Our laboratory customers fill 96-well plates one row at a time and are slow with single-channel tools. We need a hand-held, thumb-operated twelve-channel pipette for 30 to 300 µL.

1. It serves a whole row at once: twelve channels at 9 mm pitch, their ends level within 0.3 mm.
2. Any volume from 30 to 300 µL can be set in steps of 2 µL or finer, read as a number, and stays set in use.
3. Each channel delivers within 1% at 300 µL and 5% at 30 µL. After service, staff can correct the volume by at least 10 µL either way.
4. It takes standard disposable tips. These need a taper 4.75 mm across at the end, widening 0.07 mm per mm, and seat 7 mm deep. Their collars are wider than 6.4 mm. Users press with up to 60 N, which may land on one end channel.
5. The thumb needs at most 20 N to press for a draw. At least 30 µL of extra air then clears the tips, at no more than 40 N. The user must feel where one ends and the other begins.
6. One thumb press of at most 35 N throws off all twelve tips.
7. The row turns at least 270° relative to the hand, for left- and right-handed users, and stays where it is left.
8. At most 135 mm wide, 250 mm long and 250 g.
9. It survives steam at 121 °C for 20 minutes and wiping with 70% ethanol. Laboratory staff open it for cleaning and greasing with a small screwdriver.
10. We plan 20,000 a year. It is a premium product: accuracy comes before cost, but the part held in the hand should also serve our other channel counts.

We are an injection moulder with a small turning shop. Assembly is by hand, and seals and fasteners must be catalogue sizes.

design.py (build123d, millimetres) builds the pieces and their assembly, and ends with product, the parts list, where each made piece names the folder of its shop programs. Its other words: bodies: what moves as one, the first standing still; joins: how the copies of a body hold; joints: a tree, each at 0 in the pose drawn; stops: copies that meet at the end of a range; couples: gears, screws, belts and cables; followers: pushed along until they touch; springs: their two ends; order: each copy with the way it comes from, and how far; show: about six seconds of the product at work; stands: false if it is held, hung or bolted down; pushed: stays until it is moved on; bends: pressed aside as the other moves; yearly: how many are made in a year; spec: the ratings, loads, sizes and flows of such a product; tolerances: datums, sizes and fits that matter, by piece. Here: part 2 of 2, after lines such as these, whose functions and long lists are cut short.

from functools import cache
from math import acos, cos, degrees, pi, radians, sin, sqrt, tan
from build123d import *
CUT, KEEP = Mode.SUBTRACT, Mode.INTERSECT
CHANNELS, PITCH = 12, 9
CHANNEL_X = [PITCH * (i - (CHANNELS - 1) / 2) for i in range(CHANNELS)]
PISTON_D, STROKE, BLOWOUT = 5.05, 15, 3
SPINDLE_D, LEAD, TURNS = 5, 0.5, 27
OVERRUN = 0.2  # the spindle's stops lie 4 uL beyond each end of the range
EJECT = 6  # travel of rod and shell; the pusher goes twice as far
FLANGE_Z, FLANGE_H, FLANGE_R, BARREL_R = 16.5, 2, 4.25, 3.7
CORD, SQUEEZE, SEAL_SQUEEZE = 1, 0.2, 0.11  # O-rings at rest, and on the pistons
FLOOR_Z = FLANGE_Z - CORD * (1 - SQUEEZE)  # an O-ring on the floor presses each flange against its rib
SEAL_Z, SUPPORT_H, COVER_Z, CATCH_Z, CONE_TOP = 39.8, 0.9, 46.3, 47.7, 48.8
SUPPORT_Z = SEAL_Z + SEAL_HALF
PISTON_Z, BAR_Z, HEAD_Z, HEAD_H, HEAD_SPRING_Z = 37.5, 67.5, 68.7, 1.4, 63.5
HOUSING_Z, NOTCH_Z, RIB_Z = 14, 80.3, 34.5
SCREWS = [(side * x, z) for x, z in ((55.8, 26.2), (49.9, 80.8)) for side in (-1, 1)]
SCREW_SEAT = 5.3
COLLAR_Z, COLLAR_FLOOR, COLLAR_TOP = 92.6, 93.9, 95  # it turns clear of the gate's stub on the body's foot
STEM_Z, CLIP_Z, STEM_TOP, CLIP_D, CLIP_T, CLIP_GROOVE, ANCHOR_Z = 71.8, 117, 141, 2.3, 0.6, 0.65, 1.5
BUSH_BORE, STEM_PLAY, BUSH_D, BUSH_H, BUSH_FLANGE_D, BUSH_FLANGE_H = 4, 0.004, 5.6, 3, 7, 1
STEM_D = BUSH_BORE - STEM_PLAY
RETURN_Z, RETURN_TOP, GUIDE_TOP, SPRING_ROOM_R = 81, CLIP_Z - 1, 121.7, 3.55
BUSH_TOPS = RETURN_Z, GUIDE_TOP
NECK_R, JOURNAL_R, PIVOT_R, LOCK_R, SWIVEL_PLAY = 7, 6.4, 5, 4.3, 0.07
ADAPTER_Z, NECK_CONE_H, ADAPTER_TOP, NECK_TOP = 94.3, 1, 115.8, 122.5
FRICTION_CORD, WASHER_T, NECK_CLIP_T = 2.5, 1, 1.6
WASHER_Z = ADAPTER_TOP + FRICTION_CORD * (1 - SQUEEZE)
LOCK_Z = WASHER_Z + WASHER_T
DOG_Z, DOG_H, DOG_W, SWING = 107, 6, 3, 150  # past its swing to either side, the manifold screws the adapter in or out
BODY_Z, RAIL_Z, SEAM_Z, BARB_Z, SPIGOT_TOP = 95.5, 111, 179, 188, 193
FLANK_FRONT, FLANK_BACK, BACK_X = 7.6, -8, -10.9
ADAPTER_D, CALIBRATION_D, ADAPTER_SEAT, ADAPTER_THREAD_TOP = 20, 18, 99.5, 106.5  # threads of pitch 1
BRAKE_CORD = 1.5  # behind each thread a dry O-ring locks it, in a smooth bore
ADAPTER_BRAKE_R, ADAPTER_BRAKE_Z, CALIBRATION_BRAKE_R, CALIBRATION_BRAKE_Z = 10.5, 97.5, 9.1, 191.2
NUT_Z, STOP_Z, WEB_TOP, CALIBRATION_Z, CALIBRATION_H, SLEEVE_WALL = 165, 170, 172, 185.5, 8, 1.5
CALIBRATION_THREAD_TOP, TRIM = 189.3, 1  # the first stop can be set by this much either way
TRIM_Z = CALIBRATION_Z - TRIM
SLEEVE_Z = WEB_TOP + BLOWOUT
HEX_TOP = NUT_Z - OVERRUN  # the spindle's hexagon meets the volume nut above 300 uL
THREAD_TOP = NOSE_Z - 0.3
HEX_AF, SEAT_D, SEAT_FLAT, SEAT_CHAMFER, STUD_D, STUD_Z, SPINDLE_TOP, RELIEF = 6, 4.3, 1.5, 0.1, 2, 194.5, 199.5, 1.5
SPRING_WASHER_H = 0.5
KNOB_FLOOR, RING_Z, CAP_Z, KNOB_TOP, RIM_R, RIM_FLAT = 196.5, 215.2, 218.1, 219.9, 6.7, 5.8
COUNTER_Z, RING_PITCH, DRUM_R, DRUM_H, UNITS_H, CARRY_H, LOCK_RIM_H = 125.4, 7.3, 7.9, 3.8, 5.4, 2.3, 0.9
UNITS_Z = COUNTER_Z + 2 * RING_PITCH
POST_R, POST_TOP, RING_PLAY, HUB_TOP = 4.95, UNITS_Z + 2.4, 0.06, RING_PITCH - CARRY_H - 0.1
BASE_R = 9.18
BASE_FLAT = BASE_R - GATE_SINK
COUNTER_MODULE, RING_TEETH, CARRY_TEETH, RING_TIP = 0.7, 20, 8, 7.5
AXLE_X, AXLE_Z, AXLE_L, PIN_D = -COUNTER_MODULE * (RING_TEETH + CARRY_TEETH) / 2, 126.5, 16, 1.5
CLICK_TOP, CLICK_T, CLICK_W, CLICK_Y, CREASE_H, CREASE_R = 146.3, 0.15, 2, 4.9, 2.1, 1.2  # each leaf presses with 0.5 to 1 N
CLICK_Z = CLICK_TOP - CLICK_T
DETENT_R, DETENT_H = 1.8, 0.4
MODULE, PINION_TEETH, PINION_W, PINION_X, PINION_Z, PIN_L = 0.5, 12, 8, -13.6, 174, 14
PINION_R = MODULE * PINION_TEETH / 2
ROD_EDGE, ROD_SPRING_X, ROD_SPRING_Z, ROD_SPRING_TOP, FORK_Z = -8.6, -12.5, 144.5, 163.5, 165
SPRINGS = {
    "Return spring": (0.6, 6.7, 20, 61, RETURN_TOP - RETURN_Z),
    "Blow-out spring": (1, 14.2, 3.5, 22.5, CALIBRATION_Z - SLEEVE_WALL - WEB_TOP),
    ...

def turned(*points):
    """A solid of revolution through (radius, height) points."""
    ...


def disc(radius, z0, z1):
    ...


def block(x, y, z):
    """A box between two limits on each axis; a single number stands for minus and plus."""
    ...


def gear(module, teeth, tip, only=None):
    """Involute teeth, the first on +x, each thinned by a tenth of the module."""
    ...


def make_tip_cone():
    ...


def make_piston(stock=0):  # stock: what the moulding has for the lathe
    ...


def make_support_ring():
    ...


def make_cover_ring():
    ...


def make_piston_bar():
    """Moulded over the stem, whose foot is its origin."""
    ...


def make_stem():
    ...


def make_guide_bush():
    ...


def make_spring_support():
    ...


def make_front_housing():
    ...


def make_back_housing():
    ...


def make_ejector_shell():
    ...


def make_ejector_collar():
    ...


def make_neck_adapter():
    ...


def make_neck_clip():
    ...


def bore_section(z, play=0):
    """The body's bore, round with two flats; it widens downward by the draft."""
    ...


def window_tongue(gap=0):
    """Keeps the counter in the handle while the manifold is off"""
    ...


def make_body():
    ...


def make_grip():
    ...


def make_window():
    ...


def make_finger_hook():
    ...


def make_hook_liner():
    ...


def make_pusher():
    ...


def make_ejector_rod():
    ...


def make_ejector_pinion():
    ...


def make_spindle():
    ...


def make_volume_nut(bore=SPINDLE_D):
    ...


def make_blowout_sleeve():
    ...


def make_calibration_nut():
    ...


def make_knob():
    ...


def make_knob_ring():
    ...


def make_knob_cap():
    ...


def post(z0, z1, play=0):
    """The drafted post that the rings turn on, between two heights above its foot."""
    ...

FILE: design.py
def digit_ring(place, height, ticks, driven, carries):
    """A drum on z = 0. Above it the gear that its pinion drives; below it a locking rim and two carry teeth."""
    # Laser-marked after moulding: 0 to 9 below the ticks, rising clockwise from above, with the 7 over the carry teeth
    half_tooth = 180 / RING_TEETH
    pair = gear(COUNTER_MODULE, RING_TEETH, RING_TIP, (10, 11))
    with BuildPart() as ring:
        add(turned((0, 0), (DRUM_R, 0), (DRUM_R - 0.07, height), (0, height)))
        with PolarLocations(DRUM_R, ticks, 90):
            add(block(0.25, 0.15, (height - 1.5, height)), mode=CUT)
        if driven:
            with BuildSketch(Plane.XY.offset(height)):
                add(gear(COUNTER_MODULE, RING_TEETH, RING_TIP), rotation=half_tooth)
            extrude(amount=1)
            add(disc(6, height, HUB_TOP))
        if carries:
            with BuildSketch():
                add(pair, rotation=half_tooth)
            extrude(amount=-CARRY_H)
            with BuildSketch():
                Circle(RING_TIP - 0.03)
                with PolarLocations(RING_TIP, 1, 180 + 2 * half_tooth):
                    Rectangle(4, 2.1, mode=CUT)
                add(pair, rotation=half_tooth)
            extrude(amount=-LOCK_RIM_H)
        with Locations((0, 0, -place * RING_PITCH)):
            add(post(0, POST_TOP - COUNTER_Z, RING_PLAY), mode=CUT)
    return ring.part


def make_hundreds_ring():
    return digit_ring(0, DRUM_H, 10, driven=True, carries=False)


def make_tens_ring():
    return digit_ring(1, DRUM_H, 10, driven=True, carries=True)


def make_units_ring():
    with BuildPart() as ring:
        add(digit_ring(2, UNITS_H, 20, driven=False, carries=True))
        with BuildSketch(Plane.XY.offset(UNITS_H)):  # a rim under the click spring keeps it from lifting out of mesh
            Circle(7.55)
            Circle(6.55, mode=CUT)
        extrude(amount=CLICK_Z - UNITS_Z - UNITS_H - 0.3)
        with BuildSketch():  # the spindle slides in it
            RegularPolygon(HEX_AF / 2 + 0.08, 6, major_radius=False)
        extrude(amount=UNITS_H, mode=CUT)
        with Locations((0, 0, UNITS_H + DETENT_R - DETENT_H)), PolarLocations(CLICK_Y, 10):  # a notch for each uL
            Cylinder(DETENT_R, 2.4, rotation=(0, 90, 0), mode=CUT)
    return ring.part


def make_carry_pinion():
    tip, height = COUNTER_MODULE * (CARRY_TEETH / 2 + 1), RING_PITCH - DRUM_H - 0.25
    with BuildPart() as pinion:
        extrude(gear(COUNTER_MODULE, CARRY_TEETH, tip), height - LOCK_RIM_H - 0.1)
        extrude(gear(COUNTER_MODULE, CARRY_TEETH, tip, (1, 3, 5, 7)), height)  # long teeth ride on the locking rim
        Hole(PIN_D / 2 + 0.04)
    return pinion.part


def skirt_gap(top, length=4):
    """Opens the counter base's skirt where the gate's flat would leave it thin"""
    foot = ADAPTER_TOP - COUNTER_Z
    with BuildPart() as gap:
        with BuildSketch(Plane.YZ.offset(6)):
            with Locations((0, foot)):
                Trapezoid(8, top - foot, 85, align=(Align.CENTER, Align.MIN))
        extrude(amount=length)
    return gap.part


def make_counter_base():
    foot, top = ADAPTER_TOP - COUNTER_Z, POST_TOP - COUNTER_Z
    with BuildPart() as base:
        add([turned((0, foot), (9.27, foot), (BASE_R, -0.25), (8, -0.25), (7.9, 0), (0, 0)), post(0, top)])
        add(turned((0, foot), (8.3, foot), (8.2, -1.3), (3.95, -1.3), (3.75, top), (0, top)), mode=CUT)
        split(bisect_by=Plane.YZ.offset(BASE_FLAT), keep=Keep.BOTTOM)  # flat for the gate
        add(skirt_gap(-1.3), mode=CUT)
        with Locations((0, 0, -COUNTER_Z)):
            add(window_tongue(0.25), mode=CUT)
    return base.part


def creased_strip(size):
    """A square of spring strip with a 90 degree crease along y."""
    with BuildPart() as strip:
        with BuildLine(Plane.XZ.shift_origin((0, 0, CLICK_T / 2))) as path:
            FilletPolyline((-size / 2, 0), (-CREASE_H, 0), (0, -CREASE_H), (CREASE_H, 0), (size / 2, 0), radius=CREASE_R + CLICK_T / 2)
        with BuildSketch(Plane.YZ.offset(-size / 2)):
            Rectangle(size, CLICK_T, align=(Align.CENTER, Align.MIN))
        sweep(path=path.wire())
    return strip.part


def click_outline():
    with BuildSketch() as ring:
        add(bore_section(CLICK_Z, 0.15), rotation=90)  # room for the crease to spread
        Rectangle(20, 2 * CLICK_Y + CLICK_W, mode=KEEP)
        SlotOverall(9, 2 * CLICK_Y - CLICK_W, mode=CUT)
        Rectangle(10, 0.5, align=(Align.MIN, Align.CENTER), mode=CUT)  # slit, so that each leaf is bent freely
    return ring.sketch


def make_click_spring():
    """A creased ring, drawn free: each side is a leaf with a nose. Two of the body's guides back its ends, and the ledges key it."""
    with BuildPart() as spring:
        extrude(click_outline(), CREASE_H, both=True)
        add(creased_strip(20), mode=KEEP)
    return spring.part


# ---------------------------------------------------------------- springs and standard parts

def make_spring(name):
    wire, outer, _, _, fitted = SPRINGS[name]
    with BuildPart() as spring:
        add(disc(outer / 2, 0, fitted))
        Hole(outer / 2 - wire)
    return spring.part


def make_o_ring(bore, cord):  # drawn unsqueezed
    with BuildPart() as ring:
        Torus((bore + cord) / 2, cord / 2)
    return ring.part


def make_screw():
    with BuildPart() as screw:
        add(turned((0, -10), (0.2, -10), (0.9, -8.6), (0.9, 0), (1.7, 0), (1.7, 0.85), (1.2, 1.5), (0, 1.5)))
        with BuildSketch(Plane.XY.offset(0.5)):  # six-lobed socket
            Circle(0.65)
            with PolarLocations(0.65, 6):
                Circle(0.25)
        extrude(amount=1, mode=CUT)
    return screw.part


def make_pin(length):
    with BuildPart() as pin:
        add(disc(PIN_D / 2, 0, length))
        chamfer(pin.edges().filter_by(GeomType.CIRCLE), 0.15)
    return pin.part


def make_lock_nut():
    with BuildPart() as nut:
        with BuildSketch():
            RegularPolygon(2, 6, major_radius=False)
        extrude(amount=1.6)
        Hole(STUD_D / 2)
    return nut.part


def make_washer(bore, outer, thickness):
    with BuildPart() as washer:
        add(disc(outer / 2, 0, thickness))
        Hole(bore / 2)
    return washer.part


def make_e_clip():
    with BuildPart() as clip:
        add(make_washer(CLIP_D, 6, CLIP_T))
        add(block((0, 4), 0.97, 1), mode=CUT)
    return clip.part


# ---------------------------------------------------------------- assembly

AXIS_H, SWIVEL = 14.7, -18
MANIFOLD = Pos(0, 0, AXIS_H) * Rot(-90, 0, 0)
HANDLE = MANIFOLD * Rot(0, 0, SWIVEL)


def in_channels(z, piece):
    return [MANIFOLD * Pos(x, 0, z) * piece for x in CHANNEL_X]


if __name__ == "__main__":
    screw, carry_pinion, guide_bush = make_screw(), make_carry_pinion(), make_guide_bush()
    assembly = Compound(children=[
        HANDLE * make_body(),  # Body-1
        HANDLE * make_grip(),  # Grip-1
        HANDLE * make_window(),  # Window-1
        HANDLE * make_finger_hook(),  # Finger hook-1
        HANDLE * make_hook_liner(),  # Hook liner-1
        HANDLE * make_spindle(),  # Spindle-1
        HANDLE * Pos(0, 0, NUT_Z) * make_volume_nut(),  # Volume nut-1
        HANDLE * Pos(0, 0, WEB_TOP) * make_spring("Blow-out spring"),  # Blow-out spring-1
        HANDLE * Pos(0, 0, SLEEVE_Z) * make_blowout_sleeve(),  # Blow-out sleeve-1
        HANDLE * Pos(0, 0, CALIBRATION_Z) * make_calibration_nut(),  # Calibration nut-1
        HANDLE * Pos(0, 0, CALIBRATION_BRAKE_Z) * make_o_ring(15.5, BRAKE_CORD),  # Calibration brake-1
        HANDLE * make_knob(),  # Knob-1
        HANDLE * Pos(0, 0, KNOB_FLOOR) * make_washer(2.2, 5, SPRING_WASHER_H),  # Knob washer-1
        HANDLE * Pos(0, 0, KNOB_FLOOR + SPRING_WASHER_H) * make_lock_nut(),  # Lock nut-1
        HANDLE * Pos(0, 0, RING_Z) * make_knob_ring(),  # Knob ring-1
        HANDLE * Pos(0, 0, CAP_Z) * make_knob_cap(),  # Knob cap-1
        HANDLE * Pos(0, 0, CLICK_Z) * Rot(0, 0, -90) * make_click_spring(),  # Click spring-1
        HANDLE * Pos(0, 0, UNITS_Z) * make_units_ring(),  # Units ring-1
        HANDLE * Pos(0, 0, COUNTER_Z + RING_PITCH) * make_tens_ring(),  # Tens ring-1
        HANDLE * Pos(0, 0, COUNTER_Z) * make_hundreds_ring(),  # Hundreds ring-1
        *[HANDLE * Pos(AXLE_X, 0, COUNTER_Z + DRUM_H + 0.1 + k * RING_PITCH) * carry_pinion for k in (1, 0)],  # Carry pinion
        HANDLE * Pos(AXLE_X, 0, AXLE_Z) * make_pin(AXLE_L),  # Counter axle-1
        HANDLE * Pos(0, 0, COUNTER_Z) * make_counter_base(),  # Counter base-1
        HANDLE * make_pusher(),  # Pusher-1
        HANDLE * make_ejector_rod(),  # Ejector rod-1
        HANDLE * Pos(PINION_X, 0, PINION_Z) * Rot(90, 0, 0) * make_ejector_pinion(),  # Ejector pinion-1
        HANDLE * Pos(PINION_X, PIN_L / 2, PINION_Z) * Rot(90, 0, 0) * make_pin(PIN_L),  # Pinion pin-1
        HANDLE * Pos(ROD_SPRING_X, 0, ROD_SPRING_Z) * make_spring("Ejector spring"),  # Ejector spring-1
        HANDLE * make_neck_adapter(),  # Neck adapter-1
        HANDLE * Pos(0, 0, ADAPTER_BRAKE_Z) * make_o_ring(18.5, BRAKE_CORD),  # Adapter brake-1
        HANDLE * Pos(0, 0, (ADAPTER_TOP + WASHER_Z) / 2) * make_o_ring(2 * PIVOT_R, FRICTION_CORD),  # Friction ring-1
        MANIFOLD * Pos(0, 0, WASHER_Z) * make_washer(2 * PIVOT_R + 0.1, 16, WASHER_T),  # Neck washer-1
        MANIFOLD * Pos(0, 0, LOCK_Z) * make_neck_clip(),  # Neck clip-1
        MANIFOLD * make_front_housing(),  # Front housing-1
        MANIFOLD * Rot(0, 0, 180) * make_back_housing(),  # Back housing-1
        *[MANIFOLD * Pos(x, -SCREW_SEAT, z) * Rot(90, 0, 0) * screw for x, z in SCREWS],  # Screw
        MANIFOLD * make_ejector_shell(),  # Ejector shell-1
        MANIFOLD * make_ejector_collar(),  # Ejector collar-1
        MANIFOLD * Pos(0, 0, NOTCH_Z) * make_spring("Module spring"),  # Module spring-1
        MANIFOLD * Pos(0, 0, STEM_Z) * make_piston_bar(),  # Piston bar-1
        MANIFOLD * Pos(0, 0, STEM_Z) * make_stem(),  # Stem-1
        *[MANIFOLD * Pos(0, 0, z) * guide_bush for z in BUSH_TOPS],  # Guide bush
        MANIFOLD * Pos(0, 0, RETURN_Z) * make_spring("Return spring"),  # Return spring-1
        MANIFOLD * Pos(0, 0, RETURN_TOP) * make_spring_support(),  # Spring support-1
        MANIFOLD * Pos(0, 0, CLIP_Z) * make_e_clip(),  # Stem clip-1
        *in_channels(0, make_tip_cone()),  # Tip cone
        *in_channels((FLOOR_Z + FLANGE_Z) / 2, make_o_ring(5.5, CORD)),  # Cone O-ring
        *in_channels(SEAL_Z, make_o_ring(5, CORD)),  # Piston O-ring
        *in_channels(SUPPORT_Z, make_support_ring()),  # Support ring
        *in_channels(SUPPORT_Z + SUPPORT_H, make_spring("Seal spring")),  # Seal spring
        *in_channels(COVER_Z, make_cover_ring()),  # Cover ring
        *in_channels(PISTON_Z, make_piston()),  # Piston
        *in_channels(HEAD_SPRING_Z, make_spring("Piston spring")),  # Piston spring
    ])


def at(z, x=0, frame=MANIFOLD):
    return [round(v, 3) for v in (frame * Pos(x, 0, z)).position]


def each(name, count=CHANNELS):
    return [f"{name}-{k + 1}" for k in range(count)]


def made(name, material, finish, **more):
    return {name: {"folder": name.lower().replace("-", "").replace(" ", "_"), "material": material, "finish": finish, **more}}


def thread(male, d, pitch, z0, z1):
    return {"male": male, "d": d, "pitch": pitch, "from": [0, 0, z0], "to": [0, 0, z1]}


def joint(name, kind, on, moves, place, axis, **more):
    return {"name": name, "type": kind, "on": on, "moves": moves, "at": place, "axis": axis, **more}


def coil(name, lower, upper, z, x=0, frame=MANIFOLD, copy=1):
    return {"copy": f"{name}-{copy}", "from": [lower, at(z, x, frame)], "to": [upper, at(z + SPRINGS[name][4], x, frame)]}


def put(copies, way=None, travel=0):
    step = {"put": [copies] if isinstance(copies, str) else copies}
    return {**step, "from": way, "travel": travel} if way else step


UP, DOWN, FRONT, LEFT = [0, 1, 0], [0, -1, 0], [0, 0, 1], [-1, 0, 0]
HOOK_SIDE = [cos(radians(SWIVEL)), 0, -sin(radians(SWIVEL))]
PUSHER_SIDE = [-v for v in HOOK_SIDE]
WINDOW_SIDE = [HOOK_SIDE[2], 0, -HOOK_SIDE[0]]
WHITE, BLUE, BLACK = "#ecebe4 plastic", "#1b2070 plastic", "#1a1a1a plastic"
DIAL_MOST, DIAL_LEAST = -360 * OVERRUN / LEAD, 360 * (TURNS + OVERRUN / LEAD)
THUMB = {"grip": "Knob cap-1", "at": at(KNOB_TOP + 1.4), "hold": "Body-1"}
SEALS = [list(pair) for pair in zip(each("Piston O-ring"), each("Piston"))]

product = {
    "name": "12-channel manual pipette 30-300 uL",
    "yearly": 20000,
    "stands": False,
    "pieces": {
        **made("Body", "PP-GF30", WHITE, threads=[thread(False, ADAPTER_D, 1, ADAPTER_SEAT, ADAPTER_THREAD_TOP + 1),
                                                  thread(False, CALIBRATION_D, 1, CALIBRATION_THREAD_TOP, TRIM_Z)]),
        **made("Grip", "TPE", BLUE),  # grip and liner are of a PP-based TPV that bears steam
        **made("Window", "PSU", "clear"),
        **made("Finger hook", "PP", WHITE),
        **made("Hook liner", "TPE", BLUE),
        **made("Spindle", "stainless steel 303", "stainless steel", threads=[thread(True, SPINDLE_D, LEAD, THREAD_TOP, HEX_TOP + RELIEF),
                                                                             thread(True, STUD_D, 0.4, SPINDLE_TOP, STUD_Z + RELIEF)]),
        **made("Volume nut", "PPS-GF40", BLACK, threads=[thread(False, SPINDLE_D, LEAD, 0, STOP_Z - NUT_Z)]),
        **made("Blow-out sleeve", "PPSU", WHITE),
        **made("Calibration nut", "PPS-GF40", WHITE, threads=[thread(True, CALIBRATION_D, 1, 0, CALIBRATION_BRAKE_Z - CALIBRATION_Z - 1)]),
        **made("Knob", "PP-GF30", WHITE),
        **made("Knob ring", "PP", BLUE),
        **made("Knob cap", "PP", WHITE),
        **made("Click spring", "stainless spring steel 301", "stainless steel", flexible=True),
        **made("Units ring", "PPSU", WHITE),
        **made("Tens ring", "PPSU", WHITE),
        **made("Hundreds ring", "PPSU", WHITE),
        **made("Carry pinion", "PVDF", WHITE),
        **made("Counter base", "PP-GF30", BLACK),
        **made("Pusher", "PVDF", BLUE),
        **made("Ejector rod", "PVDF", BLUE),
        **made("Ejector pinion", "PEEK", "#c9bda5 plastic"),
        **made("Neck adapter", "PPSU", WHITE, threads=[thread(True, ADAPTER_D, 1, ADAPTER_SEAT, ADAPTER_THREAD_TOP)]),
        **made("Neck clip", "PPSU", WHITE, flexible=True),
        **made("Front housing", "PP-GF30", BLUE),
        **made("Back housing", "PP-GF30", BLUE),
        **made("Ejector shell", "PP-GF30", WHITE),
        **made("Ejector collar", "PP-GF30", WHITE),
        **made("Piston bar", "PPS-GF40", BLACK),
        **made("Stem", "stainless steel 303", "stainless steel"),
        **made("Guide bush", "phosphor bronze", "bronze"),
        **made("Spring support", "PPSU", WHITE),
        **made("Tip cone", "PVDF", "#dcdce0 plastic"),
        **made("Support ring", "PP", WHITE),
        **made("Cover ring", "PVDF", WHITE),
        **made("Piston", "PEI", "#b9822f plastic"),
        **{k: v for name in SPRINGS for k, v in made(name, "stainless spring steel 301", "stainless steel").items()},
        "Piston O-ring": {"bought": "O-ring 5x1, 50 Shore A, with PFPE grease", "material": "rubber EPDM", "finish": "black rubber"},
        "Cone O-ring": {"bought": "ORING 5.5x1", "material": "rubber EPDM"},
        "Friction ring": {"bought": "ORING 10x2.5", "material": "rubber EPDM"},  # greased
        "Calibration brake": {"bought": "ORING 15.5x1.5", "material": "rubber EPDM"},
        "Adapter brake": {"bought": "ORING 18.5x1.5", "material": "rubber EPDM"},
        "Screw": {"bought": "TAPPING 1.8x10", "material": "stainless steel 304", "finish": "stainless steel"},
        # Thread-locked, and run down only until the spring washer is nearly flat
        "Lock nut": {"bought": "ISO4032 M2", "material": "stainless steel 304", "finish": "stainless steel"},
        "Knob washer": {"bought": "DIN137 M2", "material": "stainless spring steel 301", "finish": "stainless steel"},
        "Neck washer": {"bought": "shim ring DIN 988 10x16x1", "material": "stainless steel 304", "finish": "stainless steel"},
        "Stem clip": {"bought": "DIN6799 2.3", "material": "stainless spring steel 301", "finish": "stainless steel"},
        "Counter axle": {"bought": "ISO2338 1.5x16", "material": "stainless steel 303", "finish": "stainless steel"},
        "Pinion pin": {"bought": "ISO2338 1.5x14", "material": "stainless steel 303", "finish": "stainless steel"},
    },
    "bodies": {
        "handle": ["Body-1"],
        "nut": ["Volume nut-1"],
        "knob": ["Spindle-1", "Knob-1", "Knob washer-1", "Lock nut-1", "Knob ring-1", "Knob cap-1"],
        "sleeve": ["Blow-out sleeve-1"],
        "first stop": ["Calibration nut-1", "Calibration brake-1"],
        "units ring": ["Units ring-1"],
        "first pinion": ["Carry pinion-1"],
        "tens ring": ["Tens ring-1"],
        "second pinion": ["Carry pinion-2"],
        "hundreds ring": ["Hundreds ring-1"],
        "pusher": ["Pusher-1"],
        "rod": ["Ejector rod-1", "Pinion pin-1"],
        "pinion": ["Ejector pinion-1"],
        "manifold": ["Back housing-1", "Front housing-1", "Neck washer-1", "Neck clip-1", *each("Screw", 4), *each("Guide bush", 2),
                     *each("Tip cone"), *each("Cone O-ring"), *each("Piston O-ring"), *each("Support ring"), *each("Seal spring"),
                     *each("Cover ring")],
        "bar": ["Piston bar-1", "Stem-1", "Spring support-1", "Stem clip-1", *each("Piston"), *each("Piston spring")],
        "shell": ["Ejector shell-1", "Ejector collar-1"],
    },
    "joins": [
        ["Grip-1", "Body-1", "overmould"], ["Hook liner-1", "Finger hook-1", "overmould"], ["Piston bar-1", "Stem-1", "overmould"],
        ["Finger hook-1", "Body-1", "snap"], ["Knob cap-1", "Knob-1", "snap"], ["Ejector collar-1", "Ejector shell-1", "snap"],
        ["Window-1", "Body-1", "snap"],  # its upper end also has a pressed peg
        ["Counter axle-1", "Body-1", "snap"], ["Pinion pin-1", "Ejector rod-1", "press"],
        ["Neck clip-1", "Back housing-1", "snap"],  # it grips the neck of both halves
        ["Pusher-1", "Body-1", "snap"],  # it snaps over the rails, and then slides on them
        *[[cover, cone, "snap"] for cover, cone in zip(each("Cover ring"), each("Tip cone"))],
    ],
    "joints": [
        # The ranges of plunger and pistons hold at 300 uL; at 30 uL the plunger has 4.5 mm left
        joint("plunger", "slide", "handle", "nut", at(STOP_Z), DOWN, range=[0, STROKE + BLOWOUT]),
        joint("volume", "screw", "nut", "knob", at(STOP_Z), DOWN, pitch=LEAD, range=[DIAL_MOST, DIAL_LEAST],
              holds_by=["Click spring-1", "Units ring-1"]),
        joint("calibration", "screw", "handle", "first stop", at(SPIGOT_TOP), DOWN, pitch=1,
              range=[-360 * (SPIGOT_TOP - CALIBRATION_Z), 360 * TRIM], holds_by=["Calibration brake-1", "Body-1"], comes_out=True),
        # Calibration shifts the start of the blow-out by up to TRIM
        joint("blow-out", "slide", "handle", "sleeve", at(CALIBRATION_Z), DOWN, range=[0, BLOWOUT]),
        joint("units", "hinge", "handle", "units ring", at(UNITS_Z), DOWN),
        joint("first carry", "hinge", "handle", "first pinion", at(UNITS_Z - CARRY_H, AXLE_X, HANDLE), UP),
        joint("tens", "hinge", "handle", "tens ring", at(COUNTER_Z + RING_PITCH), DOWN),
        joint("second carry", "hinge", "handle", "second pinion", at(UNITS_Z - RING_PITCH - CARRY_H, AXLE_X, HANDLE), UP),
        joint("hundreds", "hinge", "handle", "hundreds ring", at(COUNTER_Z), DOWN),
        joint("eject", "slide", "handle", "pusher", at(PINION_Z, FLANK_BACK, HANDLE), DOWN, range=[0, 2 * EJECT]),
        joint("rod", "slide", "handle", "rod", at(PINION_Z, PINION_X, HANDLE), DOWN, range=[0, EJECT]),
        joint("pinion", "hinge", "rod", "pinion", at(PINION_Z, PINION_X, HANDLE), WINDOW_SIDE),
        joint("swivel", "hinge", "handle", "manifold", at(BODY_Z + 3), UP, range=[SWIVEL - SWING, SWIVEL + SWING],
              holds_by=["Friction ring-1", "Neck washer-1"]),
        joint("pistons", "slide", "manifold", "bar", at(NOTCH_Z), DOWN, range=[-OVERRUN, STROKE + BLOWOUT]),
        joint("strip", "slide", "manifold", "shell", at(COLLAR_Z), DOWN, range=[0, EJECT]),
    ],
    "stops": [
        {"joint": "plunger", "at": 0, "between": ["Volume nut-1", "Body-1"]},
        {"joint": "plunger", "at": STROKE + BLOWOUT, "between": ["Knob-1", "Blow-out sleeve-1"]},
        {"joint": "calibration", "at": 360 * TRIM, "between": ["Calibration nut-1", "Body-1"]},
        {"joint": "blow-out", "at": 0, "between": ["Blow-out sleeve-1", "Calibration nut-1"]},
        {"joint": "blow-out", "at": BLOWOUT, "between": ["Blow-out sleeve-1", "Body-1"]},
        {"joint": "volume", "at": DIAL_MOST, "between": ["Spindle-1", "Volume nut-1"]},
        {"joint": "volume", "at": DIAL_LEAST, "between": ["Knob-1", "Volume nut-1"]},
        *[{"joint": "swivel", "at": SWIVEL + side * SWING, "between": ["Back housing-1", "Neck adapter-1"]} for side in (-1, 1)],
        {"joint": "eject", "at": 0, "between": ["Pusher-1", "Body-1"]},
        {"joint": "eject", "at": 2 * EJECT, "between": ["Pusher-1", "Body-1"]},
    ],
    "couples": [
        {"follows": "units", "drive": "volume", "ratio": 1, "between": ["Units ring-1", "Spindle-1"]},
        {"follows": "pinion", "drive": "eject", "ratio": -degrees(0.5 / PINION_R), "between": ["Ejector pinion-1", "Pusher-1"]},
        {"follows": "rod", "drive": "pinion", "ratio": -radians(PINION_R), "between": ["Body-1", "Ejector pinion-1"]},
    ],
    "followers": [
        {"joint": "pistons", "between": ["Stem-1", "Spindle-1"], "toward": -1},
        {"joint": "blow-out", "between": ["Blow-out sleeve-1", "Knob-1", "Calibration nut-1"], "toward": -1},
        {"joint": "strip", "between": ["Ejector collar-1", "Ejector rod-1"], "toward": -1},
        {"joint": "first carry", "between": ["Carry pinion-1", "Units ring-1"], "pushed": True},
        {"joint": "tens", "between": ["Tens ring-1", "Carry pinion-1"], "pushed": True},
        {"joint": "second carry", "between": ["Carry pinion-2", "Tens ring-1"], "pushed": True},
        {"joint": "hundreds", "between": ["Hundreds ring-1", "Carry pinion-2"], "pushed": True},
    ],
    "tolerances": {  # the volume and the bar's squareness hang on these sizes
        # Stems and bushes are sorted into two sizes and paired, for a play of 0.008 to 0.02
        "Piston": {"features": [{"at": [PISTON_D / 2, 0, 10], "size": "js8", "ra": 0.2}]},
        "Stem": {"features": [{"at": [STEM_D / 2, 0, 20], "size": "h6", "ra": 0.4}]},
        "Guide bush": {"features": [{"at": [0, 0, -BUSH_H / 2], "d": BUSH_BORE, "size": "H7"}]},
    },
    "bends": [["Click spring-1", "Units ring-1"]],
    "springs": [
        coil("Return spring", "manifold", "bar", RETURN_Z),
        coil("Blow-out spring", "handle", "sleeve", WEB_TOP),
        coil("Module spring", "manifold", "shell", NOTCH_Z),
        coil("Ejector spring", "handle", "rod", ROD_SPRING_Z, ROD_SPRING_X, HANDLE),
        *[coil("Seal spring", "manifold", "manifold", SUPPORT_Z + SUPPORT_H, x, copy=k) for k, x in enumerate(CHANNEL_X, 1)],
        *[coil("Piston spring", "bar", "bar", HEAD_SPRING_Z, x, copy=k) for k, x in enumerate(CHANNEL_X, 1)],
    ],
    "order": [
        put("Body-1"), put("Grip-1", HOOK_SIDE, 20),  # grip and liner are moulded in place
        {"group": "spindle", "steps": [put("Spindle-1"), put("Volume nut-1", UP, 35)]},
        put("@spindle", DOWN, 105),
        put("Click spring-1", DOWN, 55),
        {"group": "counter", "steps": [put("Counter base-1"), put("Hundreds ring-1", UP, 25), put("Tens ring-1", UP, 20),
                                       put("Units ring-1", UP, 15)]},
        put("@counter", DOWN, 55),
        {"group": "carry", "steps": [put("Counter axle-1"), put("Carry pinion-2", UP, 20), put("Carry pinion-1", UP, 15)]},
        put("@carry", PUSHER_SIDE, 15),
        put("Window-1", WINDOW_SIDE, 15),
        put("Blow-out spring-1", UP, 30), put("Blow-out sleeve-1", UP, 30),
        {"group": "stop", "steps": [put("Calibration nut-1"), put("Calibration brake-1", UP, 10)]},
        put("@stop", UP, 20),
        {"group": "hook", "steps": [put("Finger hook-1"), put("Hook liner-1", DOWN, 30)]},
        put("@hook", UP, 25),
        put("Knob-1", UP, 30), put("Knob washer-1", UP, 35), put("Lock nut-1", UP, 35),
        put("Knob ring-1", UP, 15), put("Knob cap-1", UP, 10),
        {"group": "rod", "steps": [put("Ejector rod-1"), put("Ejector pinion-1", UP, 15), put("Pinion pin-1", WINDOW_SIDE, 20),
                                   put("Ejector spring-1", HOOK_SIDE, 10)]},
        put("@rod", PUSHER_SIDE, 15),
        put("Pusher-1", PUSHER_SIDE, 20),
        {"group": "manifold", "steps": [
            put("Back housing-1"),
            *[{"group": f"channel {k}", "steps": [
                put(f"Tip cone-{k}"), put(f"Cone O-ring-{k}", DOWN, 20),
                *[put(f"{name}-{k}", UP, 20) for name in ("Piston O-ring", "Support ring", "Seal spring", "Cover ring", "Piston", "Piston spring")],
            ]} for k in range(1, CHANNELS + 1)],
            {"group": "drive", "steps": [
                put("Stem-1"), put("Piston bar-1", DOWN, 20), put("Guide bush-1", UP, 70), put("Return spring-1", UP, 70),
                put("Spring support-1", UP, 30), put("Stem clip-1", LEFT, 10), put("Guide bush-2", UP, 30)]},
            put("@drive", FRONT, 20),
            *[put(f"@channel {k}", FRONT, 20) for k in range(1, CHANNELS + 1)],
            put("Front housing-1", FRONT, 20), put(each("Screw", 4), FRONT, 20),
            put("Ejector shell-1", DOWN, 100), put("Module spring-1", UP, 65), put("Ejector collar-1", UP, 60),
            {"group": "adapter", "steps": [put("Neck adapter-1"), put("Adapter brake-1", DOWN, 10)]},
            put("@adapter", UP, 55), put("Friction ring-1", UP, 30), put("Neck washer-1", UP, 30), put("Neck clip-1", LEFT, 20),
        ]},
        put("@manifold", DOWN, 55),  # turned by hand, it screws the adapter home; the three nuts are screwed too
    ],
    "show": [
        {"move": {"plunger": STROKE}, "seconds": 0.8}, {"move": {"plunger": 0}, "seconds": 1},
        {"move": {"plunger": STROKE + BLOWOUT}, "seconds": 1}, {"move": {"plunger": 0}, "seconds": 0.6},
        {"move": {"eject": 2 * EJECT}, "seconds": 0.7}, {"move": {"eject": 0}, "seconds": 0.5},
        {"move": {"volume": 720}, "seconds": 1.5},
    ],
    "spec": {
        "size": [119, 221, None], "grams": 220,
        "mates": [["Tip cone-1", "tip cone 200"], ["Tip cone-1", "pitch 9"]],
        # Only the tips touch the sample; these meet its vapour and splashes
        "wetted": ["Tip cone-1", "Piston-1", "Piston O-ring-1"], "meets": ["water", "ethanol", "autoclave"], "range_c": [4, 121],
        "work": [{"drive": "plunger", "by": "finger", "out": "pistons", "travel": STROKE + BLOWOUT},
                 {"drive": "eject", "by": "finger", "out": "strip", "travel": EJECT, "newtons": 40}],
        "loads": [{"joint": "plunger", "newtons": 40}, {"joint": "eject", "newtons": 35},
                  *[{"on": f"Tip cone-{k + 1}", "newtons": 60, "way": UP, "at": at(0, CHANNEL_X[k])} for k in (0, 5)]],
        "acts": [
            {"act": "swivel manifold", "joint": "swivel", "from": 0, "to": 90, "grip": "Back housing-1", "at": at(50, 59.5),
             "hold": "Body-1", "by": [["Friction ring-1", "Neck washer-1"], ["Neck adapter-1", "Back housing-1"]],
             "curve": [[0, 0], [2, 190], [5, 170], [90, 170]], "source": "worked"},
            {"act": "volume dial", "joint": "volume", "from": 0, "to": 72, "grip": "Knob ring-1", "at": at(CAP_Z - 1, 8.8),
             "hold": "Body-1", "by": [["Click spring-1", "Units ring-1"], ["Spindle-1", "Volume nut-1"], "Return spring-1"],
             "curve": [[0, 10], [3, 16], [18, 12], [33, 6], [36, 10], [39, 16], [54, 12], [69, 6], [72, 10]], "source": "worked"},
            {"act": "tip on", "mate": "tip 200", "from": 0, "to": 7, "grip": "Body-1", "at": at(150, 14.7, HANDLE),
             "by": ["taper"], "curve": [[0, 0], [6.4, 0], [7, 60]], "source": "worked"},
            {"act": "plunger first stop", "joint": "plunger", "from": 0, "to": STROKE, **THUMB, "by": ["Return spring-1", *SEALS],
             "curve": [[0, 8.3], [STROKE, 12]], "source": "worked"},
            {"act": "release to fill", "joint": "plunger", "from": STROKE, "to": 0, **THUMB, "by": ["Return spring-1", *SEALS],
             "curve": [[STROKE, -8.4], [0, -4.7]], "source": "worked"},
            {"act": "plunger blow-out", "joint": "plunger", "from": STROKE - 0.5, "to": STROKE + BLOWOUT, **THUMB,
             "by": ["Return spring-1", "Blow-out spring-1", *SEALS],
             "curve": [[STROKE - 0.5, 11.9], [STROKE, 12], [STROKE + 0.1, 23.5], [STROKE + BLOWOUT, 27.5]], "source": "worked"},
            {"act": "tip eject", "joint": "eject", "from": 0, "to": 2 * EJECT, "grip": "Pusher-1", "at": at(195, -18, HANDLE),
             "hold": "Body-1", "by": ["Ejector spring-1", "Module spring-1", "grip of the tips on their tapers"],
             "curve": [[0, 2.2], [1, 2.4], [1.5, 22], [3.5, 14], [5, 3], [2 * EJECT, 4]], "source": "worked"},
        ],
    },
}
